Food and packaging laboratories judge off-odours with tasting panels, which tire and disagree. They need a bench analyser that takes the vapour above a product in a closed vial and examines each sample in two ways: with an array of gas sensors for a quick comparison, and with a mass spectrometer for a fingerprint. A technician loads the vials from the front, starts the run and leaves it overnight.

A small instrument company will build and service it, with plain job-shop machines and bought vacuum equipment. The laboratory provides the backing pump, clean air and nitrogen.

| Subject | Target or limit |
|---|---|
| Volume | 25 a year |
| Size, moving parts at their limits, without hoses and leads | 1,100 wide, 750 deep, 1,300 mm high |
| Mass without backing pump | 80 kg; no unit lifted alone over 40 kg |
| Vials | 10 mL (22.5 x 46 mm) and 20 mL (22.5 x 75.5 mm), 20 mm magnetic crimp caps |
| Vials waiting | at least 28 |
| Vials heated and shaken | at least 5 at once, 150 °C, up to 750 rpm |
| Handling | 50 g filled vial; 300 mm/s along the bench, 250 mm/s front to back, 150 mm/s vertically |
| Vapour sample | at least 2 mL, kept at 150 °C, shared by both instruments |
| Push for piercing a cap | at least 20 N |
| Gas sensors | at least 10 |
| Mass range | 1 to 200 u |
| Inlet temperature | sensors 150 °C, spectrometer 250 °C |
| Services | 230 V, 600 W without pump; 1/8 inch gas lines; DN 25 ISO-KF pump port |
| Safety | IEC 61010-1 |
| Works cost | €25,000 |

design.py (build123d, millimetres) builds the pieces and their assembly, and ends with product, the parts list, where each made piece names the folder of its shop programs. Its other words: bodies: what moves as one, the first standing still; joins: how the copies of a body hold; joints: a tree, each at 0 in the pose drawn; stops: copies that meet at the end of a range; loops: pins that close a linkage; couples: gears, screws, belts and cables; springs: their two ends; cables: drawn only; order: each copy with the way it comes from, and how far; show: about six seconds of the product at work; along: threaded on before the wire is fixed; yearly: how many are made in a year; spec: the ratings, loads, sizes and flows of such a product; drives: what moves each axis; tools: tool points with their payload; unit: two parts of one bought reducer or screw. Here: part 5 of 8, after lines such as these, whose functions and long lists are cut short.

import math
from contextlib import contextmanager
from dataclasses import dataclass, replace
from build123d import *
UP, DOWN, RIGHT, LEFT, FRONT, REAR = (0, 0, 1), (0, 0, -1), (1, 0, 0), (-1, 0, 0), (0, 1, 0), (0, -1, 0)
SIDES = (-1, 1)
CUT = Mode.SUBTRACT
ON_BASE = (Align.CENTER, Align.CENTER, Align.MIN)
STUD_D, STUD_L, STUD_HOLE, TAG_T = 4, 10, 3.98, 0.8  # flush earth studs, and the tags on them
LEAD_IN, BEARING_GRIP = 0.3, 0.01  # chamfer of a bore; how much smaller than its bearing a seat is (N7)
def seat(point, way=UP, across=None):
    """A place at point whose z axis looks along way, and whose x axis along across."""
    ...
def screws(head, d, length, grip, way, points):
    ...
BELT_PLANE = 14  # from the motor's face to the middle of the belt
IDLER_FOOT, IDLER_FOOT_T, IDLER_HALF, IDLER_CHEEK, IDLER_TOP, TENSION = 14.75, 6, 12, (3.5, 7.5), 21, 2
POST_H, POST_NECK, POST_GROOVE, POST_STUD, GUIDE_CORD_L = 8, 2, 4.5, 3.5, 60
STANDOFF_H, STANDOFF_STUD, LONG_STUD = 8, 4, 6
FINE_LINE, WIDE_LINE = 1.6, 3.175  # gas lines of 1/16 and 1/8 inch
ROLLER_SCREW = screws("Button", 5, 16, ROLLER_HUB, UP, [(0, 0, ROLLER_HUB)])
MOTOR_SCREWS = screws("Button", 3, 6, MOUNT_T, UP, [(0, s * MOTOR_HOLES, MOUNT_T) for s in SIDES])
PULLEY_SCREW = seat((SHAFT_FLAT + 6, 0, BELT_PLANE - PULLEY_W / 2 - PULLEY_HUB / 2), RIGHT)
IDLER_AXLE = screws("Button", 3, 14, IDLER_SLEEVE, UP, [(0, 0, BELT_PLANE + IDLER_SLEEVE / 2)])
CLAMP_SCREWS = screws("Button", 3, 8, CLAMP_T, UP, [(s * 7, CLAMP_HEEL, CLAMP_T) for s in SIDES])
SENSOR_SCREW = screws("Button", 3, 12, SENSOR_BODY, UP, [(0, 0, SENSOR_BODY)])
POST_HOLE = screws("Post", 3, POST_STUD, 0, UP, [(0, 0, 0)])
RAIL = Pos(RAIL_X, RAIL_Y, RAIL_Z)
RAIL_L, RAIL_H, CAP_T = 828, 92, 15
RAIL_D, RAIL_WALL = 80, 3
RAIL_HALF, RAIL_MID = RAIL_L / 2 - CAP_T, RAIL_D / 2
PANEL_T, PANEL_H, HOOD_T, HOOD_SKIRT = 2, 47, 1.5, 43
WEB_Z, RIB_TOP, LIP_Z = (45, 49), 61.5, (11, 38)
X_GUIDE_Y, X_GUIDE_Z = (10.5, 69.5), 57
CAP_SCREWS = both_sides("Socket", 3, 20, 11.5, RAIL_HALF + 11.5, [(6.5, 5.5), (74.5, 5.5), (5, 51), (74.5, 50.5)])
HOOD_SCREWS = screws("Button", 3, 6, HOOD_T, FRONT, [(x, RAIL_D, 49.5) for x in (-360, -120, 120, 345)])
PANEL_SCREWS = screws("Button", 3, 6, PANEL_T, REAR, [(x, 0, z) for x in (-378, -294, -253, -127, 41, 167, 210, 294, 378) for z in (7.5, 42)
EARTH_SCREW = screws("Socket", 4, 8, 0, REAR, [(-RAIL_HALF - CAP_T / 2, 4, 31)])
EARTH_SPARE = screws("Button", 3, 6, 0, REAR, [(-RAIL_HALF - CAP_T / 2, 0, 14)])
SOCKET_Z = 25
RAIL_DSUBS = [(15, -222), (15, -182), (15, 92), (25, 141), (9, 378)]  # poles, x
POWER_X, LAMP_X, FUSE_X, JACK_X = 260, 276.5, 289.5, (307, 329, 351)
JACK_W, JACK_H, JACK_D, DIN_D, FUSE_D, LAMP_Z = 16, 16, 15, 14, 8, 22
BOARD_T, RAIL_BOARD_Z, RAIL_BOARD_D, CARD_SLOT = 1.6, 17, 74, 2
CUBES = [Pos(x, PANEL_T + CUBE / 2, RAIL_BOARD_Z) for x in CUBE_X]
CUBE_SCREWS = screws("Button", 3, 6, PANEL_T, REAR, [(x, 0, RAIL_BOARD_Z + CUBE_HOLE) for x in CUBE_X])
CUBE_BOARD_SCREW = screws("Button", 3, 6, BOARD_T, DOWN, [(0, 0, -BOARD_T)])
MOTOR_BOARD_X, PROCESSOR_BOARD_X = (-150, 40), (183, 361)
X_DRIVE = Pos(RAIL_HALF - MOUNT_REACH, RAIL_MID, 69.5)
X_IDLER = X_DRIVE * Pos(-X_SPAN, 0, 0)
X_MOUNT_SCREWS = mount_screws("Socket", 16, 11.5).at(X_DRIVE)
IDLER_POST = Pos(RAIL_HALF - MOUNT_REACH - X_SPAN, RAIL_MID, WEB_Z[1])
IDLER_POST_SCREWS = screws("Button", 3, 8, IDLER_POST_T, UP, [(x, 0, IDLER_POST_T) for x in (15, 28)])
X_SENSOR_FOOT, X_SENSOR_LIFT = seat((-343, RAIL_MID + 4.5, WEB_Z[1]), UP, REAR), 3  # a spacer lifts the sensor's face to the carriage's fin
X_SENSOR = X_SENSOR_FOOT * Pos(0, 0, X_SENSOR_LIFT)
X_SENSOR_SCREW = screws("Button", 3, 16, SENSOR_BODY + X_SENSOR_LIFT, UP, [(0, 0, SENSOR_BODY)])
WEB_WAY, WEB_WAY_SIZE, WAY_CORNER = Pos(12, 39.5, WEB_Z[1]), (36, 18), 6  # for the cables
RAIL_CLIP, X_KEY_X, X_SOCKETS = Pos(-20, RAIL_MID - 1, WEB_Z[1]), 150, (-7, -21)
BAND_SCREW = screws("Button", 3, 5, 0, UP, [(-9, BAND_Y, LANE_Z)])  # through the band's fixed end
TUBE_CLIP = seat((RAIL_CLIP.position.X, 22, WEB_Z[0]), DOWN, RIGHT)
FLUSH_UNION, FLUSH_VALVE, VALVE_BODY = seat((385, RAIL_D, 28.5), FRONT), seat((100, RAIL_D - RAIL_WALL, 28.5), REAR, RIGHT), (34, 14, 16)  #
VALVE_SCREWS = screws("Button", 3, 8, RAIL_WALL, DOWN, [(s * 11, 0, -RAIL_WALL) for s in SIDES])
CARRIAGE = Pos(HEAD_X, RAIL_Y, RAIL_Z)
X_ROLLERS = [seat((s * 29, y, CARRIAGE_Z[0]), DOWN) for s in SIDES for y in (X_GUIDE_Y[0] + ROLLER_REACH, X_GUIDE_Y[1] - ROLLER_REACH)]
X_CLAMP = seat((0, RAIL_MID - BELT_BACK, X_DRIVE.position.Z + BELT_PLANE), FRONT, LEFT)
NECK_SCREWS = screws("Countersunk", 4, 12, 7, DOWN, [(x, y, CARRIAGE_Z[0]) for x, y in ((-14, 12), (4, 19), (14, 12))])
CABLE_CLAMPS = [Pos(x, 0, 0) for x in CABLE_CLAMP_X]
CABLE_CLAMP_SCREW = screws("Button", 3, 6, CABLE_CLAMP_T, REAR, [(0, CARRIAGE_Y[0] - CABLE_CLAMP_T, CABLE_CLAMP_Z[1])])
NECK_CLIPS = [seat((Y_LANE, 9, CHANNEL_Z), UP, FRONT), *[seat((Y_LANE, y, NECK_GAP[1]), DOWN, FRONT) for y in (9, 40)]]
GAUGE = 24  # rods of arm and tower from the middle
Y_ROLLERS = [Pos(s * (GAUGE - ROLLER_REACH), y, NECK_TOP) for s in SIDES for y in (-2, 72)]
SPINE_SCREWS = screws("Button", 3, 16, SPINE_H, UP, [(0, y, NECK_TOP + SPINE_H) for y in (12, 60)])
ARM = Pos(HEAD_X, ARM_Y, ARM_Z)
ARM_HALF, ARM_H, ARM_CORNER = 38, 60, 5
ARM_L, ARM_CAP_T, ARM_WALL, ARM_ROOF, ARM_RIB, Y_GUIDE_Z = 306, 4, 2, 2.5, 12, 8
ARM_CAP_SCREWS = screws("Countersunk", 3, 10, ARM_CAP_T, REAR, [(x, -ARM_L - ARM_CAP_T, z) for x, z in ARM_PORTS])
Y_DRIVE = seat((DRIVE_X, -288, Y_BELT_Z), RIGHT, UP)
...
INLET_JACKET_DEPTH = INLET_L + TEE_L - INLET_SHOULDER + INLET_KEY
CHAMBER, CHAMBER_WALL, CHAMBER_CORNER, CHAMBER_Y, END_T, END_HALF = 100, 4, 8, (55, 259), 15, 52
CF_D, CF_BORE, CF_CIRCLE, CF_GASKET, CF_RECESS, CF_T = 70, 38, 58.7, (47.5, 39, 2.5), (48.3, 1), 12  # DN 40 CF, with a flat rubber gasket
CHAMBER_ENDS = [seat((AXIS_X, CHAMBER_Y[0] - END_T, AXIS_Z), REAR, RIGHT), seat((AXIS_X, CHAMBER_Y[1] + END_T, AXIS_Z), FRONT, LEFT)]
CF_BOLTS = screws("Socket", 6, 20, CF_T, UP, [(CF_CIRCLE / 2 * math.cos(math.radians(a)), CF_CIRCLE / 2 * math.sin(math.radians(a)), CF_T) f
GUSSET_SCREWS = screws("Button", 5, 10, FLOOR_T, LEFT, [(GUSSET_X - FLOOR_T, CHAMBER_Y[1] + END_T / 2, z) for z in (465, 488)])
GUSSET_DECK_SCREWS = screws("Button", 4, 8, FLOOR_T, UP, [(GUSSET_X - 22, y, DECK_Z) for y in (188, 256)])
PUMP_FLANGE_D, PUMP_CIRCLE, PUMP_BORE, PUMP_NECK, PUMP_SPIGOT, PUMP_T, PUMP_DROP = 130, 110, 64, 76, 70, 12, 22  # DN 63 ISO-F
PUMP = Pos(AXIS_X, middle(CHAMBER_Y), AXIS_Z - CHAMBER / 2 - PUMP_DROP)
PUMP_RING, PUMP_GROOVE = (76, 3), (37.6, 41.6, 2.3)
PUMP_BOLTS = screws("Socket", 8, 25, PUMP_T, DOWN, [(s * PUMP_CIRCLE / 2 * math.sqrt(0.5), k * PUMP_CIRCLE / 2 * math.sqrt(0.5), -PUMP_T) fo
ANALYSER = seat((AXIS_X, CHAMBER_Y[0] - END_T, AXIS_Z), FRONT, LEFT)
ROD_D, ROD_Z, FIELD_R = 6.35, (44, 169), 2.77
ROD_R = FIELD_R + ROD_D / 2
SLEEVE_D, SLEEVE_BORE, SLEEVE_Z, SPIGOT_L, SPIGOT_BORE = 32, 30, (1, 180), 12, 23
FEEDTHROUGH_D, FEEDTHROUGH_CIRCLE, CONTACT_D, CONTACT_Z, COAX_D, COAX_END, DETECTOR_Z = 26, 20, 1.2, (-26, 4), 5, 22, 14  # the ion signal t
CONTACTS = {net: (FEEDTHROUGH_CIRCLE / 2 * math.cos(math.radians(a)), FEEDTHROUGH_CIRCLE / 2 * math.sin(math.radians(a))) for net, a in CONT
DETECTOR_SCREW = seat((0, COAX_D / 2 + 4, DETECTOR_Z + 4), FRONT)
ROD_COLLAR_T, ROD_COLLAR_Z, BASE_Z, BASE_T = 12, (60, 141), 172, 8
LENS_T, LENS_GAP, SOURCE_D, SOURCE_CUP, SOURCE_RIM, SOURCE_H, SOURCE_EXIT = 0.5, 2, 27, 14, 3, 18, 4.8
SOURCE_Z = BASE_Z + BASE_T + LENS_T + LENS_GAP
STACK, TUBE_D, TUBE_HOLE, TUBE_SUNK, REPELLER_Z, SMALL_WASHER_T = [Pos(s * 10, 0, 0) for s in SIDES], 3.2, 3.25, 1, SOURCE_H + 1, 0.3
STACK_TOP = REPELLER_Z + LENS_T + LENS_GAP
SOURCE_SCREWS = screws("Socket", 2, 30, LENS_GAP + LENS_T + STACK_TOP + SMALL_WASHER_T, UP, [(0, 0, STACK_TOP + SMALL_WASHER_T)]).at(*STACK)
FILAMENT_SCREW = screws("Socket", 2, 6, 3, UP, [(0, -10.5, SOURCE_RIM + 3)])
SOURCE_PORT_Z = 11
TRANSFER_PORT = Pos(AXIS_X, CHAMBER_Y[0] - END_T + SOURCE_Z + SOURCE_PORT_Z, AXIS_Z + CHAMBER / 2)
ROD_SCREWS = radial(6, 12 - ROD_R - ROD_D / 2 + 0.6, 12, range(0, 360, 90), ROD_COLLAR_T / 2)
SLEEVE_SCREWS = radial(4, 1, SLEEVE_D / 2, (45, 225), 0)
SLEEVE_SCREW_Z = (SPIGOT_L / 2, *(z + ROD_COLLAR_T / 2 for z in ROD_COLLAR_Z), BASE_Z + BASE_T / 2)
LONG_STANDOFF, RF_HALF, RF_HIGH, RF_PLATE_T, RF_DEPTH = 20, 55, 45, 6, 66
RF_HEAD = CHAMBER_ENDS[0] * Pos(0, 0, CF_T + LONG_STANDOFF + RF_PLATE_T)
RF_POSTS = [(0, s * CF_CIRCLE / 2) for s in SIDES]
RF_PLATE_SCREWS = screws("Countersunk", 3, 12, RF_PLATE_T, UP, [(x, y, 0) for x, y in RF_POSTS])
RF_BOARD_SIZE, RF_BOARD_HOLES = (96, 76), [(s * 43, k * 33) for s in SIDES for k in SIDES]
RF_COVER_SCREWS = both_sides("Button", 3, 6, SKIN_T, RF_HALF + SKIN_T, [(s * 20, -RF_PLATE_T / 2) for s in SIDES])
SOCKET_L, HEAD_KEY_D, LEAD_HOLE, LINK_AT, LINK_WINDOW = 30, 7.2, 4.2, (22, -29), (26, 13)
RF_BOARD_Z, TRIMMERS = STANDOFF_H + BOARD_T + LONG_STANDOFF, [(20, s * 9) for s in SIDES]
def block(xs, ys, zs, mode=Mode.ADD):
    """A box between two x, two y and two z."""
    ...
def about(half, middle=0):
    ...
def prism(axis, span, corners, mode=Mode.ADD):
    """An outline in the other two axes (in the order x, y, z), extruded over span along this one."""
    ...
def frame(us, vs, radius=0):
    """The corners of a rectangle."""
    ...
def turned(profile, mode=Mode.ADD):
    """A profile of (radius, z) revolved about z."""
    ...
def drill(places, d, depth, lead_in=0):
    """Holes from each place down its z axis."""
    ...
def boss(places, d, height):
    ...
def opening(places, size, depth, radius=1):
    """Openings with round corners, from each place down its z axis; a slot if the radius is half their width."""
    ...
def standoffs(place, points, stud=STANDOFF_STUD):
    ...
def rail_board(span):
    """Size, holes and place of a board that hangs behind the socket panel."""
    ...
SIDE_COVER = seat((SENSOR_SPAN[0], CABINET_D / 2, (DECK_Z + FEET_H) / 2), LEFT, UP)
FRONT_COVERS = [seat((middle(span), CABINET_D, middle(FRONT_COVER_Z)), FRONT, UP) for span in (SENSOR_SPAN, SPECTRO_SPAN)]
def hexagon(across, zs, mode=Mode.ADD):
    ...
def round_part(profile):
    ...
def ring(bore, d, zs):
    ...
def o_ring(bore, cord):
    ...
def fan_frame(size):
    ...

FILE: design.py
def fan_rotor(size):
    _, throat, hub = FAN[size]
    with BuildPart() as rotor:
        with Locations(*[Rot(0, 0, k * 360 / 7) * Pos((hub + throat) / 4 - 2.5, 0, FAN_T / 2 + 1) * Rot(35, 0, 0) for k in range(7)]):
            Box((throat - hub) / 2 - 2, 24, 1.2)
        boss([Pos(0, 0, 3.2)], hub, FAN_T - 5.2)
        drill([seat((0, 0, 3.2), DOWN)], hub - 6, FAN_T - 7.2)
    return rotor.part


def make_sensor_fan():
    return fan_frame(80)


def make_sensor_fan_rotor():
    return fan_rotor(80)


def make_duct_fan():
    return fan_frame(120)


def make_duct_fan_rotor():
    return fan_rotor(120)


def make_filter_guard():
    with BuildPart() as guard:
        prism("z", (0, FILTER_T), frame(about(FILTER_SIZE / 2), about(FILTER_SIZE / 2), 6))
        chamfer(guard.faces().sort_by(Axis.Z)[-1].edges(), 1.5)
        for r in range(8, 38, 5):
            turned(frame((r, r + 3), (0, FILTER_T)), CUT)
        for angle in (0, 45, 90, 135):
            with Locations(Rot(0, 0, angle)):
                Box(76, 2, FILTER_T, align=ON_BASE)
        FAN_SCREWS.clear(sunk=FILTER_T - 3)
    return guard.part


def make_wire_guard():
    reach = FAN[120][0] * math.sqrt(0.5)
    with BuildPart() as guard:
        for angle in (45, 135):
            with Locations(Rot(0, 0, angle)):
                Box(2 * reach, GUARD_WIRE, GUARD_WIRE, align=ON_BASE)
        for r in range(10, 60, 7):
            with Locations((0, 0, GUARD_WIRE + 0.4)):
                Torus(r, GUARD_WIRE / 2)
        eyes = GUARD_SCREWS.at(Pos(0, 0, -GUARD_POST))
        boss([s * Pos(0, 0, -GUARD_WIRE) for s in eyes.seats], 8.5, GUARD_WIRE)
        eyes.clear()
    return guard.part


def make_hose_grommet():
    bore, groove, r = HOSE_D / 2 + 1.5, GROMMET_HOLE / 2, GROMMET_D / 2
    return round_part([(bore, -SKIN_T - 3), (r, -SKIN_T - 3), (r, -SKIN_T), (groove, -SKIN_T), (groove, 0), (r, 0), (r, 4, 2), (bore, 4)])


def make_tower_grommet():
    r, t = CABLE_WAY_D / 2, TOWER_WALL
    return round_part([(r - 2, -t - 1.5), (r + 0.3, -t - 1.5), (r + 1, -t), (r, -t), (r, 0), (r + 2, 0), (r + 2, 1.5), (r - 2, 1.5)])


def edge_guard(size, t, corner=WAY_CORNER):
    """A strip of U section round an opening in a wall that lies below z = 0."""
    with BuildPart() as guard:
        for grow, zs, mode in ((2, (0, 1.5), Mode.ADD), (0, (-t, 0), Mode.ADD), (2, (-t - 1.5, -t), Mode.ADD), (-1.5, (-t - 1.5, 1.5), CUT)):
            prism("z", zs, frame(about(size[0] / 2 + grow), about(size[1] / 2 + grow), corner + grow), mode)
    return guard.part


def make_web_edging():
    return edge_guard(WEB_WAY_SIZE, WEB_Z[1] - WEB_Z[0])


def make_lead_bush():
    return ring(3.5, SENSOR_WAY_D - 0.04, (-TOWER_RIB, 0))


def make_tower_edging():
    return edge_guard(FLAT_WAY_SIZE, TOWER_WALL, FLAT_WAY_CORNER)


def make_shelf_edging():
    return edge_guard(SHELF_WAY_SIZE, FLOOR_T)


def make_window_edging():
    return edge_guard(HEAD_WINDOW, SKIN_T)


COUPLING_AT = Pos(HOSE_END) * Rot(0, 0, -HOSE_HEADING) * Rot(90, 0, 0)


def hose_path():
    start, end = Vector(HOSE_START), Vector(HOSE_END)
    ways = [Vector(LEFT), COUPLING_AT.z_axis.direction]
    a, b = start + ways[0] * HOSE_CUFF, end - ways[1] * HOSE_CUFF
    return Wire([Edge.make_line(start, a), Edge.make_spline([a, *map(Vector, HOSE_WAY), b], ways, scale=False), Edge.make_line(b, end)])


def make_hose():
    outside, inside = (Wire.make_circle(d / 2, Plane(HOSE_START, z_dir=LEFT)) for d in (HOSE_D, HOSE_BORE))
    return Solid.sweep(Face(outside, [inside]), hose_path(), is_frenet=True)


def make_hose_spiral():
    path, turn = hose_path(), ring(HOSE_BORE - 2, HOSE_BORE, (-1.2, 1.2))
    spots = [s / path.length for s in range(HOSE_CUFF, round(path.length) - HOSE_CUFF, WIRE_PITCH)]
    return Compound([seat(path.position_at(u), path.tangent_at(u)) * turn for u in spots])


def make_hose_coupling():
    r = HOSE_BORE / 2
    return round_part([(10.5, -28), (r - 1, -28), (r + 0.5, -24), (r, -24), (r, 0), (14, 0), (14, 32), (20, 34), (20, 37), (13.1, 37), (13.1, 34.5), (10.5, 34.5)])


def make_hose_clip():
    with BuildPart() as clip:
        turned(frame((HOSE_D / 2, HOSE_D / 2 + 0.8), about(4.5)))
        block(about(9), (HOSE_D / 2 + 0.2, HOSE_D / 2 + 8), about(4.5))
        boss([seat((9, HOSE_D / 2 + 4.5, 0), RIGHT)], 7, 6)
    return clip.part


def power_supply(watts):
    long, wide = PSU[watts][:2]
    with BuildPart() as psu:
        block(about(long / 2), about(wide / 2), (0, PSU_H))
        block((-long / 2, 17 - long / 2), about(wide / 2 - 2), (16, PSU_H), CUT)  # the row of terminals
        opening([Pos(10, 8 * k, PSU_H) for k in range(-4, 5)], (long - 55, 3), 1, 0.5)
        drill([s * Pos(0, 0, -FLOOR_T) for s in psu_screws(watts, FLOOR_T).seats], 3, 4)
    return psu.part


def make_sensor_supply():
    return power_supply(108)


def make_sampler_supply():
    return power_supply(150)


def make_spectrometer_supply():
    return power_supply(350)


def make_pump_relay():
    with BuildPart() as relay:
        block(about(29), about(22.5), (0, 3))
        block(about(18), about(22.5), (3, 23))
        RELAY_SCREWS.clear()
    return relay.part


def make_earth_stud():
    return round_part([(0, 0), (STUD_D / 2, 0), (STUD_D / 2, STUD_L - 0.5), (STUD_D / 2 - 0.5, STUD_L), (0, STUD_L)])


def make_earth_tag():
    with BuildPart() as tag:
        prism("z", (0, TAG_T), frame((-4, 12), about(4), 3))
        block((7, 18), about(2), (0, 4))
        drill([Pos(0, 0, TAG_T)], STUD_D + 0.3, TAG_T)
    return tag.part


def make_earth_nut():
    with BuildPart() as nut:
        hexagon(7, (0, 4.5))
        boss([Pos()], 9.5, 1)
        drill([Pos(0, 0, 4.5)], STUD_D, 4.5)
    return nut.part


def make_earth_bar():
    long, wide, high = EARTH_BAR
    with BuildPart() as bar:
        block(about(long / 2), about(wide / 2), (0, high))
        drill([s * Pos(0, 0, -FLOOR_T) for s in UNDER_SCREWS.seats], 4, 8)
    return bar.part


def make_flow_controller():
    with BuildPart() as unit:
        block(about(38), about(14), (0, 26))
        prism("z", (26, 110), frame(about(36), about(13), 3))
        for s, nut, line in zip(SIDES, (11, 8), (3.2, FINE_LINE)):  # inlet and outlet
            boss([seat((s * 38, 0, 13), (s, 0, 0))], nut, 16)
            drill([seat((s * 54, 0, 13), (s, 0, 0))], line, 12)
        drill([s * Pos(0, 0, -FLOOR_T) for s in UNDER_SCREWS.seats], 4, 8)
    return unit.part


def make_air_filter():
    with BuildPart() as unit:
        block(about(30), about(27), (0, 26))
        turned([(0, 26), (25, 26), (25, 200, 8), (0, 200)])
        boss([seat((s * 30, 0, 13), (s, 0, 0)) for s in SIDES], 11, 16)
        drill([s * Pos(0, 0, -FLOOR_T) for s in UNDER_SCREWS.seats], 4, 8)
    return unit.part


def make_gas_sensor():
    return round_part([(0, -11), (SENSOR_D / 2 - 1, -11), (SENSOR_D / 2, -10), (SENSOR_D / 2, 0), (6.3, 0), (6.3, 2), (5, 2), (5, STANDOFF_H), (0, STANDOFF_H)])


def make_sensor_seal():
    return o_ring(*SENSOR_RING)


def make_chamber_spacer():
    return ring(3.2, 7, (0, CELL_SPACER))


def make_oven_spacer():
    return ring(3.2, 7, (0, OVEN_SPACER))


def make_heater_spacer():
    return ring(3.2, 7, (0, HEATER_Y[0] - PAD_FACE))


def make_short_inlet_spacer():
    return ring(3.2, 7, (0, INLET_SPACERS[0]))


def make_inlet_spacer():
    return ring(3.2, 7, (0, INLET_SPACERS[1]))


def make_lens_spacer():
    return ring(TUBE_D + 0.1, 5.5, (0, LENS_GAP))


def make_repeller_spacer():
    return ring(TUBE_D + 0.1, 5.5, (SOURCE_RIM, REPELLER_Z))


def make_source_tube():
    return ring(2.1, TUBE_D, (-LENS_GAP - LENS_T - TUBE_SUNK, STACK_TOP - 0.5))


def make_rod_collar():
    with BuildPart() as collar:
        boss([Pos()], SLEEVE_BORE - 0.04, ROD_COLLAR_T)
        drill([Pos(0, 0, ROD_COLLAR_T)], 12, ROD_COLLAR_T)
        drill([Rot(0, 0, a) * Pos(ROD_R, 0, ROD_COLLAR_T) for a in range(0, 360, 90)], ROD_D + 0.005, ROD_COLLAR_T)
        ROD_SCREWS.clear(sunk=SLEEVE_BORE / 2 - 12)
        SLEEVE_SCREWS.at(Pos(0, 0, ROD_COLLAR_T / 2)).tap()
    return collar.part


def make_septum():
    return ring(NEEDLE_D, SEPTUM_D - 0.1, (0, SEPTUM_T))


# ---- vacuum parts
def make_turbopump():
    fins = [p for z in range(-44, -84, -8) for p in ((45, z), (41, z), (41, z - 4), (45, z - 4))]
    with BuildPart() as pump:
        turned([(PUMP_BORE / 2, 0), (PUMP_FLANGE_D / 2, 0), (PUMP_FLANGE_D / 2, -PUMP_T), (45, -PUMP_T), *fins, (45, -88), (47, -88), (47, -150), (0, -150), (0, -20), (PUMP_BORE / 2, -20)])
        block((30, 75), about(28), (-150, -60))  # its drive
        foreline = seat((-44, 0, HOSE_AT[1] - PUMP.position.Z), LEFT)
        boss([foreline], HOSE_BORE, 42)
        boss([foreline * Pos(0, 0, 37)], HOSE_BORE + 1, 2)  # the nipple's bead
        drill([foreline * Pos(0, 0, 42)], 19, 40)
        PUMP_BOLTS.clear()
    return pump.part


def make_pump_seal():
    return o_ring(*PUMP_RING)


def make_flange_gasket():
    return ring(CF_GASKET[1], CF_GASKET[0], about(CF_GASKET[2] / 2))


def make_vacuum_gauge():
    recess, deep = CF_RECESS[0] / 2, CF_RECESS[1]
    with BuildPart() as gauge:
        turned([(0, 40), (17, 40), (17, deep), (recess, deep), (recess, 0), (CF_D / 2, 0), (CF_D / 2, CF_T), (19, CF_T), (19, 48), (24, 48), (24, 110), (0, 110)])
        CF_BOLTS.clear()
    return gauge.part


def make_feedthrough():
    r, (low, high) = FEEDTHROUGH_D / 2, CONTACT_Z
    with BuildPart() as part:
        turned([(0, -CF_T - 2), (r + 2, -CF_T - 2), (r + 2, -CF_T), (r, -CF_T), (r, -0.5), (r - 0.5, 0), (0, 0)])
        boss([Pos(-x, y, low) for x, y in CONTACTS.values()], CONTACT_D, high - low)
        boss([Pos(0, 0, low)], COAX_D, COAX_END - low)
    return part.part


def make_feedthrough_socket():
    with BuildPart() as socket:  # under the analyser board; the pins go 10 into it
        boss([Pos(0, 0, -SOCKET_L)], FEEDTHROUGH_D, SOCKET_L)
        drill([seat((x, y, -SOCKET_L), DOWN) for x, y in CONTACTS.values()], CONTACT_D, 11, LEAD_IN)
        drill([seat((0, 0, -SOCKET_L), DOWN)], COAX_D, 11, LEAD_IN)
    return socket.part


def make_detector():
    with BuildPart() as detector:
        turned([(COAX_D / 2, DETECTOR_Z), (7, DETECTOR_Z), (7, 32), (10, 32), (10, ROD_Z[0] - 3), (4, ROD_Z[0] - 3), (0, 33), (0, COAX_END), (COAX_D / 2, COAX_END)])
        drill([seat((0, 7, DETECTOR_SCREW.position.Z), FRONT)], 3, 7)
    return detector.part


def make_filament():
    y = FILAMENT_SCREW.seats[0].position.Y
    with BuildPart() as filament:
        block(about(5), about(2.5, y), (SOURCE_RIM, SOURCE_RIM + 3))
        for s in SIDES:
            block(about(0.4, s * 3.5), about(0.4, y + 2.1), (SOURCE_RIM + 3, SOURCE_PORT_Z))
        block(about(3.9), about(0.15, y + 2.35), about(0.15, SOURCE_PORT_Z))
        FILAMENT_SCREW.clear()
    return filament.part


# ================================================================ assembly: each piece's places, and the order of work
PLACES, BODIES, JOINS, STEPS = {}, {"frame": []}, [], [[]]
SCREW_NAMES = {"Jack": "Jack screw", "Post": "Spring post"}


def numbers(vector):
    return [round(c, 4) + 0 for c in vector]


@dataclass(frozen=True)
class Module:
    """A frame of reference, and the body that pieces fitted in it belong to."""

    origin: Location
    body: str = "frame"

    def at(self, place=Pos(), body=None):
        return Module(self.origin * place, body or self.body)

    def point(self, p=(0, 0, 0)):
        return numbers((self.origin * Pos(p)).position)

    def way(self, v=UP):
        return numbers((self.origin * Pos(v)).position - self.origin.position)

    def enter(self, piece, place=Pos()):
        PLACES.setdefault(piece, []).append(self.origin * place)
        copy = f"{piece}-{len(PLACES[piece])}"
        BODIES.setdefault(self.body, []).append(copy)
        return copy

    def put(self, copies, way=UP, travel=40, path=None, in_place=None, **more):
        how = {"in_place": in_place} if in_place else {"path": [self.way(move) for move in path]} if path else {"from": self.way(way), "travel": travel}
        STEPS[-1].append({"put": copies, **how, **more})

    def fit(self, piece, *places, way=None, join=None, **how):
        """Copies of a piece, which come from way, or each from the way that its own z axis looks. join is (copy, kind)."""
        batches = {}
        for place in places or [Pos()]:
            batches.setdefault(way or tuple(Module(place).way()), []).append(self.enter(piece, place))
        for direction, batch in batches.items():
            self.put(batch, direction, **how)
        copies = [copy for batch in batches.values() for copy in batch]
        JOINS.extend([copy, *join] for copy in copies if join)
        return copies[0] if len(copies) == 1 else copies

    def unit(self, fixed, moving, body, way=UP, **how):
        """The two parts of a bought unit."""
        copies = [self.enter(fixed), self.at(body=body).enter(moving)]
        self.put(copies, way, **how)
        return copies

    def screw(self, *sets, **how):
        for s in sets:
            self.fit(SCREW_NAMES.get(s.head, f"{s.head} screw M{s.d}x{s.length}"), *s.seats, travel=s.length + 3, **how)

    def sheet(self, piece, t, *fixings, place=Pos(), earth=None):
        """A sheet with the clinch nuts for these screws pressed in, and its earth stud with tag and nut."""
        copy = self.fit(piece, place)
        for fixing in fixings:
            self.fit(f"Clinch nut M{fixing.d}", *fixing.behind(t), join=(copy, "press"), travel=5)
        if earth:
            self.at(earth).fit("Earth stud", Pos(0, 0, -t), way=DOWN, join=(copy, "press"), travel=STUD_L + 2)
            self.fit("Earth tag", earth, travel=STUD_L)
            self.fit("Earth nut", earth * Pos(0, 0, TAG_T), travel=STUD_L)
        return copy

    @contextmanager
    def aside(self, name, way=UP, **how):
        """What is fitted within is built on the bench, and then goes in as one."""
        STEPS.append([])
        yield
        steps = STEPS.pop()
        STEPS[-1].append({"group": name, "steps": steps})
        self.put([f"@{name}"], way, **how)


FLIP = Rot(180, 0, 0)
UNDER_FLANGE = [(0, 0, -14), (0, 20, 0), (-200, 0, 0)]
HOOK_ON = [(0, -2.5, 0), (0, 0, -12)]  # a claw goes up into the rail's groove, and then behind the dovetail
bench = Module(Pos())
rail, oven, tray, keypad, supply, analyser = (bench.at(place) for place in (RAIL, OVEN, TRAY, KEYPAD, SUPPLY, ANALYSER))
carriage, arm, tower = bench.at(CARRIAGE, "carriage"), bench.at(ARM, "arm"), bench.at(TOWER, "arm")
slide, plunger, guide, lead_screw = (tower.at(body=name) for name in ("slide", "plunger", "guide", "lead screw"))
lid, shaken = oven.at(body="lid"), oven.at(body="oven block")
drives = {"X": rail.at(X_DRIVE), "Y": arm.at(Y_DRIVE), "Z": tower.at(Z_DRIVE)}
idlers = {"X": rail.at(X_IDLER), "Y": arm.at(Y_IDLER), "Z": tower.at(Z_IDLER)}
fans = {"Sensor": bench.at(on_rear(*FAN_AT) * Pos(0, 0, -SKIN_T) * FLIP), "Duct": bench.at(DUCT_FAN * Pos(0, 0, -DUCT_T) * FLIP)}


def fit_dsub(panel, piece, poles, wall=SKIN_T):
    socket = panel.fit(piece, travel=15)
    panel.screw(jack_screws(poles))
    panel.fit("Nut M3", *[nut * Rot(0, 0, 30) for nut in jack_screws(poles).behind(wall)], travel=10)  # the socket's body keeps them from turning
    return socket


def fit_bulkhead(panel, piece, wall=SKIN_T, nut="Nut M8"):
    panel.fit(piece, travel=20)
    panel.fit(nut, Pos(0, 0, -wall) * FLIP, travel=18)


def fit_mains(panel, piece, wall=SKIN_T):
    panel.fit(piece, travel=25)
    panel.screw(IEC_SCREWS)
    panel.fit("Nut M3", *IEC_SCREWS.behind(wall), travel=20)


def board_screws(points, z):
    return screws("Button", 3, 6, BOARD_T, UP, [(x, y, z + BOARD_T) for x, y in points])


def fit_board(base, piece, points):
    """A board on standoffs."""
    base.fit("Standoff", *standoffs(Pos(), points).seats, travel=10)
    copy = base.fit(piece, Pos(0, 0, STANDOFF_H))
    base.screw(board_screws(points, STANDOFF_H))
    return copy


def fit_sensor(base, piece="Home sensor", fixing=SENSOR_SCREW):
    base.fit(piece, travel=10)
    base.screw(fixing)


def fit_cutout(base, piece):
    base.fit(piece, travel=15)
    base.screw(CUTOUT_SCREWS)

def fit_rollers(base, fixed, eccentric):
    base.fit("Fixed roller", *fixed, travel=15)
    base.fit("Roller", *eccentric, travel=15)
    base.screw(ROLLER_SCREW.at(*fixed, *eccentric))


def fit_fan_screws(fixing):
    """Through guard, panel and the fan's frame, into nuts."""
    bench.screw(fixing)
    bench.fit("Nut M4", *fixing.behind(FAN_T), travel=10)


def fit_drive(axis):
    """Motor, mount and pulley."""
    drive, turning = drives[axis], drives[axis].at(body=f"{axis} pulley")
    drive.fit("Motor mount")
    drive.unit(f"{axis} motor", f"{axis} motor shaft", turning.body, DOWN)
    drive.screw(MOTOR_SCREWS)
    turning.fit("Pulley", travel=20)
    turning.fit("Set screw", PULLEY_SCREW, travel=10)


def fit_idler(axis):
    idlers[axis].unit("Idler sleeve", "Idler", f"{axis} idler", travel=15)
    idlers[axis].screw(IDLER_AXLE)


def fit_belt(axis, turn, clamp, path):
    drives[axis].fit(f"{axis} belt", Rot(0, 0, turn), in_place="wound")  # endless: laid over both pulleys, and tensioned at the idler
    clamp.fit("Belt clamp", path=[(0, 0, 2.5), *path])
    clamp.screw(CLAMP_SCREWS)


def fit_deck(piece, span, k, nut, outlet, jacket=False):
    """A deck with its heated septum inlet."""
    inlet, heater = bench.at(INLETS[k]), bench.at(INLET_BLOCKS[k])
    with bench.aside(piece.lower(), travel=130):
        bench.sheet(piece, FLOOR_T, DECK_BOLTS.at(LEGS[k]), *side_screws(span, DECK_HOLES), earth=EARTH_STUDS[span]["deck"])
        heater.fit(("Short inlet spacer", "Inlet spacer")[k], *[Pos(s.position.X, s.position.Y, 0) for s in INLET_BLOCK_SCREWS[k].seats], way=DOWN)
        felt_lid = heater.fit("Inlet jacket lid", way=DOWN) if jacket else None
        hot_block = heater.fit("Inlet block", way=DOWN)
        heater.screw(INLET_BLOCK_SCREWS[k])
        inlet.fit("Inlet body", travel=100)
        under = heater.at(Pos(0, 0, -INLET_BLOCK[2]) * FLIP)
        under.fit("Disc spring", travel=20)
        under.fit("Nut M10", Pos(0, 0, DISC_FITTED), travel=20)
        heater.fit("Inlet cartridge", INLET_HEATER)
        heater.fit("Set screw", INLET_SET_SCREW, travel=15)
        for fitting, port in zip(("Tube fitting", outlet), INLET_PORTS):
            inlet.fit(fitting, port, travel=6)
        if jacket:
            heater.fit("Inlet jacket", way=DOWN, travel=INLET_JACKET_DEPTH + 5)  # snug on the block; the cut-out, screwed on through its window, keeps it up
            JOINS.append([felt_lid, hot_block, "rests"])  # threaded on the spacers
        fit_cutout(heater.at(INLET_CUTOUT), "Inlet cutout")
        inlet.fit("Septum")
        inlet.fit(nut)


def fit_floor(piece, span, stands, psu, place, watts, earth_bar, *fixings):
    bench.sheet(piece, FLOOR_T, feet(span), *fixings, earth=EARTH_STUDS[span]["floor"])
    bench.fit("Cabinet foot", *[Pos(s.position) for s in feet(span).seats], way=DOWN, travel=10)
    for k, stand in enumerate(map(bench.at, stands)):
        with stand.aside(f"stand {k + 1} of the {piece.lower()}"):
            stand.sheet("Stand", FLOOR_T, STAND_FOOT_SCREWS)
    bench.fit(psu, place)
    bench.fit("Earth bar", earth_bar)
    bench.screw(STAND_FOOT_SCREWS.at(*stands), psu_screws(watts, FLOOR_T).at(place), UNDER_SCREWS.at(earth_bar))


def fit_front(piece, span):
    with bench.aside(piece.lower(), FRONT):
        panel = bench.sheet(piece, SKIN_T, *flange_screws(span, CABINET_D), front_screws(span), earth=EARTH_STUDS[span]["front"])
    bench.screw(floor_screws(span))
    return panel


def fit_side(span, k, *ties, cover=0):
    """The left (0) or right (1) side of a cabinet."""
    with bench.aside(f"side at {span[k]}", (LEFT, RIGHT)[k]):
        bench.sheet("Cabinet side", SKIN_T, *ties, place=Pos(span[k] - k * SKIN_T, 0, 0), earth=EARTH_STUDS[span][("left", "right")[k]])
    bench.screw(side_screws(span, DECK_HOLES)[k])
    if cover:
        bench.fit("Side cover", SIDE_COVER)
    bench.screw(side_screws(span, SIDE_HOLES, cover)[k])


# ---- sensor cabinet
with bench.aside("sensor cabinet"):
    fit_floor("Sensor floor", SENSOR_SPAN, SENSOR_STANDS, "Sensor supply", SENSOR_PSU, 108, EARTH_BARS[0])
    bench.fit("Flow controller", FLOW_CONTROLLERS[0])
    bench.fit("Air filter", AIR_FILTER)
    bench.screw(UNDER_SCREWS.at(FLOW_CONTROLLERS[0], AIR_FILTER))
    with bench.aside("sensor shelf"):
        bench.sheet("Sensor shelf", FLOOR_T, STAND_TOP_SCREWS.at(*SENSOR_STANDS), standoffs(ARRAY_BOARD, BIG_BOARD_HOLES))
        bench.fit("Shelf edging", SHELF_WAY)
        for cell in map(bench.at, CELLS[:2]):
            cell.fit("Chamber spacer", *[Pos(s.position.X, s.position.Y, -CELL_SPACER) for s in CELL_SCREWS.seats])
            cell.fit("Chamber heater", CELL_MAT_AT, join=(cell.fit("Sensor chamber"), "glue"), travel=10)
            cell.screw(CELL_SCREWS)
            cell.fit("Tube fitting", *CELL_PORTS, travel=10)
            cell.fit("Sensor seal", *[Pos(0, y, CELL_H - (SEAL_LEAD + SENSOR_SEAL[1]) / 2) for y in SENSOR_Y])
            cans = cell.fit("Gas sensor", *[Pos(0, y, CELL_H) for y in SENSOR_Y])
            carrier = fit_board(cell.at(Pos(0, 0, CELL_H)), "Sensor board", CELL_BOARD_HOLES)
            JOINS.extend([can, carrier, "solder"] for can in cans)
        fit_board(bench.at(ARRAY_BOARD), "Array board", BIG_BOARD_HOLES)
    bench.screw(STAND_TOP_SCREWS.at(*SENSOR_STANDS), path=UNDER_FLANGE)
    with bench.aside("sensor rear", REAR, travel=60):
        bench.sheet("Sensor rear", SKIN_T, *flange_screws(SENSOR_SPAN, 0), earth=EARTH_STUDS[SENSOR_SPAN]["rear"])
        for piece, spot in zip(("Red lamp", "Green lamp", "Air union", "Vent union"), [*((SOCKETS_X, z) for z in SENSOR_LAMPS), *SENSOR_PORTS]):
            fit_bulkhead(bench.at(on_rear(*spot)), piece)
        for poles, z in SENSOR_DSUBS:
            fit_dsub(bench.at(on_rear(SOCKETS_X, z, UP)), f"Socket {poles}", poles)
        fit_mains(bench.at(on_rear(*MAINS_AT)), "Mains module")
        fans["Sensor"].unit("Sensor fan", "Sensor fan rotor", "sensor fan")
        bench.fit("Filter guard", on_rear(*FAN_AT))
        fit_fan_screws(FAN_SCREWS.at(on_rear(*FAN_AT)))
    fit_front("Sensor front", SENSOR_SPAN)
    fit_deck("Sensor deck", SENSOR_SPAN, 0, "Septum nut", "Tube fitting")
    fit_side(SENSOR_SPAN, 1)
    bench.fit("Sensor cover", FRONT_COVERS[0])
    bench.screw(front_screws(SENSOR_SPAN))

# ---- mass spectrometer cabinet
rear_end, front_end, rf_head = (bench.at(place) for place in (*CHAMBER_ENDS, RF_HEAD))
with bench.aside("spectrometer cabinet", RIGHT, travel=100):
    fit_floor("Spectrometer floor", SPECTRO_SPAN, SPECTRO_STANDS, "Spectrometer supply", SPECTRO_PSU, 350, EARTH_BARS[1], RELAY_SCREWS.at(RELAY), standoffs(SPECTRO_BOARD, BIG_BOARD_HOLES))
    bench.fit("Flow controller", FLOW_CONTROLLERS[1])
    bench.fit("Pump relay", RELAY)
    bench.screw(UNDER_SCREWS.at(FLOW_CONTROLLERS[1]), RELAY_SCREWS.at(RELAY))
    fit_board(bench.at(SPECTRO_BOARD), "Spectrometer board", BIG_BOARD_HOLES)
    with bench.aside("vacuum system", travel=200):
        tube = bench.fit("Chamber tube", Pos(AXIS_X, middle(CHAMBER_Y), AXIS_Z))
        bench.fit("Chamber end", *CHAMBER_ENDS, join=(tube, "weld"))
        bench.fit("Pump flange", PUMP, way=DOWN, join=(tube, "weld"))
        bench.fit("Tube fitting", TRANSFER_PORT)
        bench.fit("Pump seal", PUMP * Pos(0, 0, PUMP_GROOVE[2] / 2), way=DOWN)
        bench.fit("Turbopump", PUMP, way=DOWN)
        bench.screw(PUMP_BOLTS.at(PUMP))
        bench.fit("Flange gasket", *CHAMBER_ENDS)
        front_end.fit("Vacuum gauge")
        with analyser.aside("analyser", DOWN, travel=230):
            flange = analyser.fit("Analyser flange")
            analyser.fit("Feedthrough", way=DOWN, join=(flange, "weld"))
            analyser.fit("Detector")
            analyser.fit("Short set screw", DETECTOR_SCREW, travel=10)
            analyser.fit("Analyser sleeve")
            with analyser.aside("mass filter", travel=150):
                collars = [Pos(0, 0, z) for z in ROD_COLLAR_Z]
                analyser.fit("Filter rod", Pos(ROD_R, 0, 0))
                analyser.fit("Rod collar", *collars, travel=130)
                analyser.fit("Filter rod", *[Rot(0, 0, a) * Pos(ROD_R, 0, 0) for a in (90, 180, 270)], travel=130)
                analyser.screw(ROD_SCREWS.at(*collars))
            source = analyser.at(Pos(0, 0, SOURCE_Z))
            with analyser.aside("ion source"):
                analyser.fit("Source base", Pos(0, 0, BASE_Z))
                source.fit("Source tube", *STACK)
                analyser.fit("Ion lens", Pos(0, 0, BASE_Z + BASE_T))
                source.fit("Lens spacer", *[place * Pos(0, 0, -LENS_GAP) for place in STACK])
                source.fit("Ion source")
                source.fit("Repeller spacer", *STACK)
                source.fit("Repeller", Pos(0, 0, REPELLER_Z))
                source.fit("Lens spacer", *[place * Pos(0, 0, REPELLER_Z + LENS_T) for place in STACK])
                source.fit("Small washer", *[place * Pos(0, 0, STACK_TOP) for place in STACK])
                source.fit("Filament")
                source.screw(SOURCE_SCREWS, FILAMENT_SCREW)
            analyser.screw(SLEEVE_SCREWS.at(*[Pos(0, 0, z) for z in SLEEVE_SCREW_Z]))
        bench.screw(CF_BOLTS.at(*CHAMBER_ENDS))
        with bench.aside("gusset", LEFT):
            bench.sheet("Chamber gusset", FLOOR_T, GUSSET_DECK_SCREWS)
        bench.screw(GUSSET_SCREWS)
    bench.screw(STAND_TOP_SCREWS.at(*SPECTRO_STANDS), path=UNDER_FLANGE)
    rear_end.fit("Long standoff", *[Pos(x, y, CF_T) for x, y in RF_POSTS])
    with rf_head.aside("rf head"):  # it plugs onto the feedthrough, and comes off whole by two screws
        rf_head.fit("Head plate")
        rf_head.fit("Standoff", *standoffs(Pos(), RF_BOARD_HOLES).seats, travel=10)
        lower_deck = rf_head.at(Pos(0, 0, STANDOFF_H))
        with lower_deck.aside("analyser board"):
            lower_deck.fit("Feedthrough socket", way=DOWN, join=(lower_deck.fit("Analyser board"), "solder"))
        lower_deck.fit("Long standoff", *[Pos(x, y, BOARD_T) for x, y in RF_BOARD_HOLES], travel=10)
        rf_head.fit("RF board", Pos(0, 0, RF_BOARD_Z))
        rf_head.screw(board_screws(RF_BOARD_HOLES, RF_BOARD_Z))
        rf_head.fit("Head shield", travel=RF_DEPTH + 10)
        rf_head.screw(RF_COVER_SCREWS)
    rf_head.screw(RF_PLATE_SCREWS, path=[(0, 0, RF_DEPTH + 15)])
    with bench.aside("spectrometer rear", REAR, travel=110):
        bench.sheet("Spectrometer rear", SKIN_T, *flange_screws(SPECTRO_SPAN, 0), RIBBON_SCREWS, DUCT_SCREWS, earth=EARTH_STUDS[SPECTRO_SPAN]["rear"])
        bench.fit("Window edging", on_rear(AXIS_X, AXIS_Z))
        bench.fit("Hose grommet", on_rear(*HOSE_AT))
        for piece, spot in zip(("Red lamp", "Reducing union", "Gas union"), [(SPECTRO_SOCKETS_X, SPECTRO_LAMP), *UNIONS]):
            fit_bulkhead(bench.at(on_rear(*spot)), piece)
        for poles, z in SPECTRO_DSUBS:
            fit_dsub(bench.at(on_rear(SPECTRO_SOCKETS_X, z, UP)), f"Socket {poles}", poles)
        fit_mains(bench.at(on_rear(*OUTLET_AT)), "Pump outlet")
        fit_mains(bench.at(on_rear(*INLET_AT)), "Mains inlet")
    bench.fit("Main breaker", BREAKER, join=(fit_front("Spectrometer front", SPECTRO_SPAN), "press"))  # it snaps in by springs on its ends
    with bench.aside("duct", REAR, travel=100):
        hood = bench.fit("Duct hood")
        bench.fit("Left duct cheek", way=LEFT, join=(hood, "weld"))
        bench.fit("Right duct cheek", way=RIGHT, join=(hood, "weld"))
        fans["Duct"].unit("Duct fan", "Duct fan rotor", "duct fan")
        bench.fit("Guard post", *[DUCT_FAN * Pos(s.position.X, s.position.Y, 0) for s in GUARD_SCREWS.seats])
        bench.fit("Wire guard", DUCT_FAN * Pos(0, 0, GUARD_POST))
        fit_fan_screws(GUARD_SCREWS.at(DUCT_FAN))
    bench.screw(DUCT_SCREWS)
    fit_deck("Spectrometer deck", SPECTRO_SPAN, 1, "Cooled septum nut", "Tube tee", jacket=True)
    bench.screw(GUSSET_DECK_SCREWS)
    fit_side(SPECTRO_SPAN, 1)
    clips = [bench.fit("Hose clip", seat(HOSE_START, LEFT, UP) * Pos(0, 0, 14), travel=140)]
    hose = bench.unit("Hose", "Hose spiral", "frame", in_place="threaded")[0]
    clips.append(bench.fit("Hose clip", COUPLING_AT * Pos(0, 0, -14)))
    bench.fit("Hose coupling", COUPLING_AT, join=(hose, "press"))
    JOINS.extend([[hose, "Turbopump-1", "press"], *[[clip, hose, "clamp"] for clip in clips]])
    fit_side(SPECTRO_SPAN, 0, TIE_BOLTS)
    bench.fit("Ribbon lead", way=REAR, travel=60)
    bench.fit("Spectrometer cover", FRONT_COVERS[1])
    bench.screw(RIBBON_SCREWS, front_screws(SPECTRO_SPAN))
for y, z in TIE_HOLES:
    bench.fit("Tie spacer", seat((SENSOR_SPAN[1], y, z), RIGHT), way=REAR if y < CABINET_D / 2 else FRONT, travel=60)
bench.screw(TIE_BOLTS)
fit_side(SENSOR_SPAN, 0, cover=COVER_WALL)

# ---- legs and the sampler's supply
for k, leg in enumerate(map(bench.at, LEGS)):
    with leg.aside(f"leg {k + 1}"):
        leg.fit("Leg foot")
        leg.fit("Leg")
        leg.screw(LEG_SCREWS)
    leg.screw(DECK_BOLTS)

with supply.aside("supply"):
    case = supply.sheet("Supply case", SUPPLY_WALL, earth=SUPPLY_EARTH[0])
    supply.fit("Sampler supply", SUPPLY_UNIT, way=REAR, travel=210)
    supply.screw(psu_screws(150, SUPPLY_WALL).at(SUPPLY_UNIT))
    supply.fit("Supply switch", SUPPLY_SWITCH, join=(case, "press"))  # it snaps in by springs on its ends
    with supply.aside("supply back", REAR):
        supply.fit("Supply lamp", SUPPLY_LAMP, join=(supply.fit("Supply back"), "glue"))
        for place in SUPPLY_SOCKETS:
            fit_bulkhead(supply.at(place), "Supply socket", SUPPLY_PLATE, "Nut M12")
    with supply.aside("supply front", FRONT):
        supply.sheet("Supply front", SUPPLY_PLATE, earth=SUPPLY_EARTH[1])
        fit_mains(supply.at(SUPPLY_INLET), "Mains inlet", SUPPLY_PLATE)
    supply.screw(SUPPLY_REAR_SCREWS, SUPPLY_FRONT_SCREWS)
    for foot, place in zip(supply.fit("Bumper", *SUPPLY_FEET_AT, way=DOWN, join=(case, "glue")), SUPPLY_FEET_AT):
        JOINS.append([foot, "Sensor deck-1" if place.position.X < 0 else "Spectrometer deck-1", "rests"])

# ---- X axis
STOPS = {}
with rail.aside("rail", path=[(0, 2.5, 0), (0, 0, 30)]):
    profile = rail.fit("Rail")
    rail.fit("X rod", *[seat((-RAIL_HALF, y, X_GUIDE_Z), RIGHT) for y in X_GUIDE_Y], travel=RAIL_L, join=(profile, "glue"))
    rail.fit("Web edging", WEB_WAY)
    rail.fit("Cable clip", RAIL_CLIP, join=(profile, "glue"))
    rail.fit("Cable clip", TUBE_CLIP, join=(profile, "glue"), path=[(0, 0, -12), (0, -40, 0)])
    rail.screw(BAND_SCREW)
    fit_bulkhead(rail.at(FLUSH_UNION), "Reducing union", RAIL_WALL)
    rail.fit("Flush valve", FLUSH_VALVE, travel=RAIL_D)
    rail.screw(VALVE_SCREWS.at(FLUSH_VALVE))
    with rail.aside("x drive", travel=100):
        fit_drive("X")
        cap = rail.fit("Right rail cap", way=RIGHT)
        rail.screw(X_MOUNT_SCREWS)
        STOPS["x", 1] = rail.fit("Bumper", seat((RAIL_HALF, 9.5, 73), RIGHT), way=LEFT, join=(cap, "glue"))
    rail.screw(replace(CAP_SCREWS, seats=CAP_SCREWS.seats[4:]))
    with carriage.aside("carriage", LEFT, travel=RAIL_L):
        carriage.fit("Carriage")
        neck = carriage.fit("Neck")
        carriage.screw(NECK_SCREWS)
        fit_rollers(carriage, X_ROLLERS[::2] + Y_ROLLERS[:2], X_ROLLERS[1::2] + Y_ROLLERS[2:])
        for place, lift in zip(NECK_CLIPS, (9, -6, -6)):
            carriage.fit("Cable clip", place, join=(neck, "glue"), path=[(0, 0, lift), (-50, 0, 0)])
        for k, clamp in enumerate(map(carriage.at, CABLE_CLAMPS)):
            with clamp.aside(f"cable clamp {k + 1}"):
                clamp.fit("Clamp pad", way=DOWN, join=(clamp.fit("Cable clamp"), "glue"))
        carriage.screw(CABLE_CLAMP_SCREW.at(*CABLE_CLAMPS))
    rail.fit("Sensor spacer", X_SENSOR_FOOT, travel=10)
    fit_sensor(rail.at(X_SENSOR), fixing=X_SENSOR_SCREW)
    rail.fit("Idler post", IDLER_POST)
    rail.screw(IDLER_POST_SCREWS.at(IDLER_POST))
    fit_idler("X")
    fit_belt("X", 180, carriage.at(X_CLAMP), [(50, 0, 0), (0, 40, 0)])
    rail.fit("Rail hood", way=LEFT, travel=RAIL_L)
    with rail.aside("left cap", LEFT):
        cap = rail.fit("Left rail cap")
        STOPS["x", 0] = rail.fit("Bumper", seat((-RAIL_HALF, 9.5, 73), LEFT), way=RIGHT, join=(cap, "glue"))
    rail.screw(HOOD_SCREWS, replace(CAP_SCREWS, seats=CAP_SCREWS.seats[:4]), EARTH_SCREW, EARTH_SPARE)
    with rail.aside("electronics", REAR, travel=90):
        rail.fit("Socket panel")
        for poles, x in RAIL_DSUBS:
            fit_dsub(rail.at(seat((x, 0, SOCKET_Z), REAR, RIGHT)), {9: "Serial socket", 15: "Station socket", 25: "Socket 25"}[poles], poles, PANEL_T)
        rail.fit("Board cube", *CUBES, way=FRONT)
        rail.screw(CUBE_SCREWS)
        rail.fit("Motor board", rail_board(MOTOR_BOARD_X)[2], way=DOWN)
        with rail.aside("processor", FRONT):
            processor = rail.fit("Processor board", rail_board(PROCESSOR_BOARD_X)[2])
            for piece, xs, z in (("Modular jack", JACK_X, SOCKET_Z), ("Power socket", [POWER_X], SOCKET_Z), ("Fuse holder", [FUSE_X], LAMP_Z), ("Rail lamp", [LAMP_X], LAMP_Z)):
                rail.fit(piece, *[seat((x, PANEL_T, z), REAR, RIGHT) for x in xs], way=UP, join=(processor, "solder"))
        rail.screw(CUBE_BOARD_SCREW.at(*CUBES))
    rail.screw(PANEL_SCREWS)


def fit_jaws(places, *further):
    bench.fit("Claw jaw", *places, path=[(0, 2.5, 0), HOOK_ON[1], *further])
    bench.screw(CLAW_SCREW.at(*places))


fit_jaws(LEGS)

# ---- Y axis
with arm.aside("arm", FRONT, travel=260):
    profile = arm.fit("Arm")
    arm.fit("Y rod", *[seat((s * GAUGE, -ARM_L, Y_GUIDE_Z), FRONT) for s in SIDES], travel=ARM_L + 10, join=(profile, "glue"))
    fit_sensor(arm.at(Y_SENSOR))
    arm.fit("Cable clip", ARM_CLIP, join=(profile, "glue"), travel=60)
with arm.aside("y drive", REAR, travel=ARM_L):  # the belt goes round both pulleys on the bench, and all slides in together
    fit_drive("Y")
    with arm.aside("y idler", FRONT):
        idlers["Y"].fit("Idler block")
        fit_idler("Y")
    post = carriage.fit("Belt post")
    fit_belt("Y", -90, carriage.at(Y_CLAMP), [(0, -25, 0)])
    carriage.fit("Cable clip", POST_CLIP, join=(post, "glue"))
arm.screw(Y_MOUNT_SCREWS, Y_IDLER_SCREWS)
carriage.screw(SPINE_SCREWS, path=[(0, 0, ARM_H + 10)])
with arm.aside("arm cap", REAR):
    cap = arm.fit("Arm cap")
    STOPS["y", 1] = arm.fit("Bumper", seat((0, -ARM_L, 7), REAR), way=FRONT, join=(cap, "glue"))
arm.screw(ARM_CAP_SCREWS)

# ---- Z axis and injection head
with tower.aside("tower", FRONT):
    profile = tower.fit("Tower")
    tower.fit("Z rod", *[Pos(s * GAUGE, Z_GUIDE_Y, 0) for s in SIDES], travel=TOWER_H + 10, join=(profile, "glue"))
    STOPS["y", 0] = arm.fit("Bumper", seat((0, 0, 7), FRONT), way=REAR, join=(profile, "glue"))
    tower.fit("Tower grommet", seat((0, 0, CABLE_WAY_Z), REAR))
    tower.fit("Tower edging", FLAT_WAY)
    tower.fit("Lead bush", SENSOR_WAY, join=(profile, "glue"))
    fit_board(tower.at(ARM_BOARD), "Arm board", ARM_BOARD_HOLES)
    tower.fit("Tower foot", way=DOWN)
    tower.screw(TOWER_FOOT_SCREWS, TOWER_CABLE_SCREW)
    tower.fit("Nut M3", seat((0, TOWER_WALL, TOWER_CABLE_SCREW.seats[0].position.Z), FRONT))
tower.screw(TOWER_SCREWS)

on_lead = Pos(0, LEAD_Y, 0)

with slide.aside("slide", travel=TOWER_H + 60):
    plate = slide.fit("Slide")
    slide.fit("Magnet", *[seat((x, SLIDE_Y[1] - MAGNET_H, z), FRONT) for x, z in PAD_MAGNETS], join=(plate, "glue"))
    slide.fit("Dowel", *[seat((x, SLIDE_Y[0] + 1, z), FRONT) for x, z in PAD_PINS], join=(plate, "press"))
    slide.fit("Guide block", way=FRONT)
    slide.fit("Standoff", SPRING_FEET[0], travel=10)
    slide.screw(GUIDE_BLOCK_SCREWS, POST_HOLE.at(SPRING_POSTS[0], CORD_POSTS[0]))
    fit_sensor(slide.at(GUIDE_SENSOR), "Guide sensor")
    with slide.aside("plunger drive", FRONT):
        seats = BLOCK_Z[0] + BLOCK_T - SEAT_DEPTH, BLOCK_Z[1] + SEAT_DEPTH - BEARING_W
        lower = slide.fit("Bearing block")
        bearings = [slide.at(on_lead * Pos(0, 0, seats[0])).unit("Screw bearing outer", "Screw bearing inner", "lead screw")]
        slide.fit("Plunger rod", *[Pos(s * PLUNGER_GUIDE_X, LEAD_Y, 0) for s in SIDES])
        plunger.fit("Plunger carriage", travel=100)
        slide.put([lead_screw.enter("Lead screw", on_lead), plunger.enter("Lead nut")], travel=100)
        plunger.screw(NUT_SCREWS)
        bearings.append(slide.at(on_lead * Pos(0, 0, seats[1])).unit("Screw bearing outer", "Screw bearing inner", "lead screw"))
        upper = slide.fit("Bearing block", Pos(0, 0, sum(BLOCK_Z) + BLOCK_T) * Rot(0, 180, 0), way=UP)
        for (outer, inner), housing in zip(bearings, (lower, upper)):
            JOINS.extend([[outer, housing, "press"], [inner, "Lead screw-1", "press"]])
        lead_screw.fit("Coupling", on_lead)
    with slide.aside("plunger motor"):
        slide.fit("Plunger motor block")
        slide.at(PLUNGER_DRIVE).unit("Plunger motor", "Plunger motor shaft", "lead screw", DOWN)
        slide.screw(PLUNGER_MOTOR_SCREWS)
    slide.screw(LOWER_BLOCK_SCREWS, UPPER_BLOCK_SCREWS, MOTOR_BLOCK_SCREWS)
    fit_rollers(slide, Z_ROLLERS[:2], Z_ROLLERS[2:])
    lead_screw.fit("Short set screw", *[seat((JOURNAL_D / 2 + 4, LEAD_Y, z), RIGHT) for z in COUPLING_SCREW_Z], travel=10)
    slide.fit("Cable clip", HEAD_CLIP, join=(fit_board(slide.at(HEAD_BOARD), "Head board", HEAD_BOARD_HOLES), "glue"))
    plunger.fit("Plunger plate", way=FRONT)
    plunger.screw(PLATE_SCREW)
with tower.aside("z idler", FRONT):
    idler_block = idlers["Z"].fit("Idler block")
    fit_idler("Z")
    STOPS["z", 0] = idlers["Z"].fit("Bumper", seat((IDLER_FOOT - IDLER_FOOT_T / 2, -IDLER_HALF, BELT_PLANE), FRONT), way=REAR, join=(idler_block, "glue"))
tower.screw(Z_IDLER_SCREWS)
fit_sensor(tower.at(Z_SENSOR))
tower.fit("Lead clip", *LEAD_CLIPS, join=(profile, "glue"))
tower.fit("Cable clip", RISER_CLIP, join=(profile, "glue"))
with tower.aside("bridge", FRONT):
    bridge = tower.fit("Tower bridge")
    STOPS["z", 1] = tower.fit("Bumper", Pos(0, SLIDE_Y[0] + 2.5, BRIDGE_Z), way=DOWN, join=(bridge, "glue"))
    tower.fit("Standoff", SPRING_FEET[1], travel=10)
    tower.screw(POST_HOLE.at(SPRING_POSTS[1]))
tower.screw(BRIDGE_SCREWS)
tower.fit("Balance spring", SPRING, way=FRONT)
with tower.aside("z drive", travel=60):
    fit_drive("Z")
    tower.fit("Cable clip", TOWER_CLIP, join=(tower.fit("Tower cap"), "glue"))
    tower.screw(Z_MOUNT_SCREWS)
tower.screw(TOWER_CAP_SCREWS)
fit_belt("Z", 180, slide.at(Z_CLAMP), [(30, 0, 0), (0, 20, 0)])
with guide.aside("needle guide", DOWN, travel=100):
    foot = guide.fit("Guide foot")
    guide.fit("Short guide rod", Pos(GUIDE_X, NEEDLE_Y, FOOT_Z[0]), join=(foot, "press"))
    guide.fit("Long guide rod", Pos(-GUIDE_X, NEEDLE_Y, FOOT_Z[0]), join=(foot, "press"))
    guide.fit("Needle bush", Pos(0, NEEDLE_Y, FOOT_Z[1]))
    guide.fit("Vial magnet", Pos(0, NEEDLE_Y, FOOT_Z[0]), way=DOWN, join=(foot, "glue"))
# Two collars: the catch for changing the syringe, and the cord's anchor. The flag, which is the working stop, comes last.
for collar in [Pos(-GUIDE_X, NEEDLE_Y, z) * Rot(0, 0, 90) for z in (EAR_TOP + GUIDE_DROP, CORD_POSTS[1].position.Z - COLLAR_H / 2)]:
    guide.fit("Shaft collar", collar)
    guide.fit("Short set screw", collar * seat((0, PIN_ROD_D / 2 + 4, COLLAR_H / 2), FRONT), travel=10)
guide.screw(POST_HOLE.at(CORD_POSTS[1]))
guide_sunk = {copy: [0, 0, -GUIDE_DROP] for copy in BODIES["guide"]}
with slide.aside("syringe", FRONT, travel=50, aside=guide_sunk):
    slide.fit("Syringe heater")
    slide.fit("Syringe cartridge", HEATER_SEAT)
    slide.fit("Short set screw", HEATER_SET_SCREW, travel=12)
    slide.fit("Syringe jacket", way=DOWN, travel=75)
    slide.fit("Heater spacer", *HEATER_SPACERS, travel=12)
    pad = slide.fit("Heater pad", way=REAR)
    slide.screw(PAD_SCREWS)
    for k, magnet in enumerate(slide.fit("Magnet", *[seat((x, SLIDE_Y[1], z), FRONT) for x, z in PAD_MAGNETS], way=REAR, join=(pad, "glue"))):
        JOINS.append([magnet, f"Magnet-{k + 1}", "magnet"])
    slide.at(Pos(0, NEEDLE_Y, 0)).unit("Syringe", "Plunger", "plunger", travel=150)
    slide.fit("Barrel keeper", path=[(0, 0, PAD_PLAY + 2), (0, -25, 0)])
    slide.screw(KEEPER_SCREWS)
guide.fit("Guide flag")
guide.fit("Guide screw", seat((GUIDE_X + PIN_ROD_D / 2 + 6, NEEDLE_Y, EAR_TOP + COLLAR_H / 2), RIGHT), travel=10)
slide.fit("Guide cord", Pos(CORD_POSTS[0].position) * Pos(0, POST_GROOVE - 0.25, 0), in_place="tied")
with tower.aside("tower cover", FRONT, travel=90):
    tower.fit("Tower window", way=REAR, join=(tower.fit("Tower cover"), "glue"))
tower.screw(COVER_SCREWS)

# ---- tray
with tray.aside("tray holder", path=HOOK_ON):
    holder = tray.fit("Tray holder")
    tray.fit("Dowel", *[Pos(x, y, HOLDER_T - PIN_L / 2) for x, y in TRAY_PINS], join=(holder, "press"))
    bench.fit("Tray hanger", *HANGERS)
    bench.screw(HANGER_SCREWS.at(*HANGERS))
    tray.screw(TRAY_STOPS)
    rack = tray.fit("Tray", join=(holder, "rests"))
fit_jaws(HANGERS, (0, 0, -20), (25, 0, 0), (0, -150, 0))
JOINS.append([tray.at(Pos(*LOADED_PLACE, HOLDER_T + TRAY_H - POCKET_DEPTH)).unit("Vial", "Vial cap", "frame")[0], rack, "rests"])

# ---- shaker oven
shaker = oven.at(SHAKER_DRIVE)
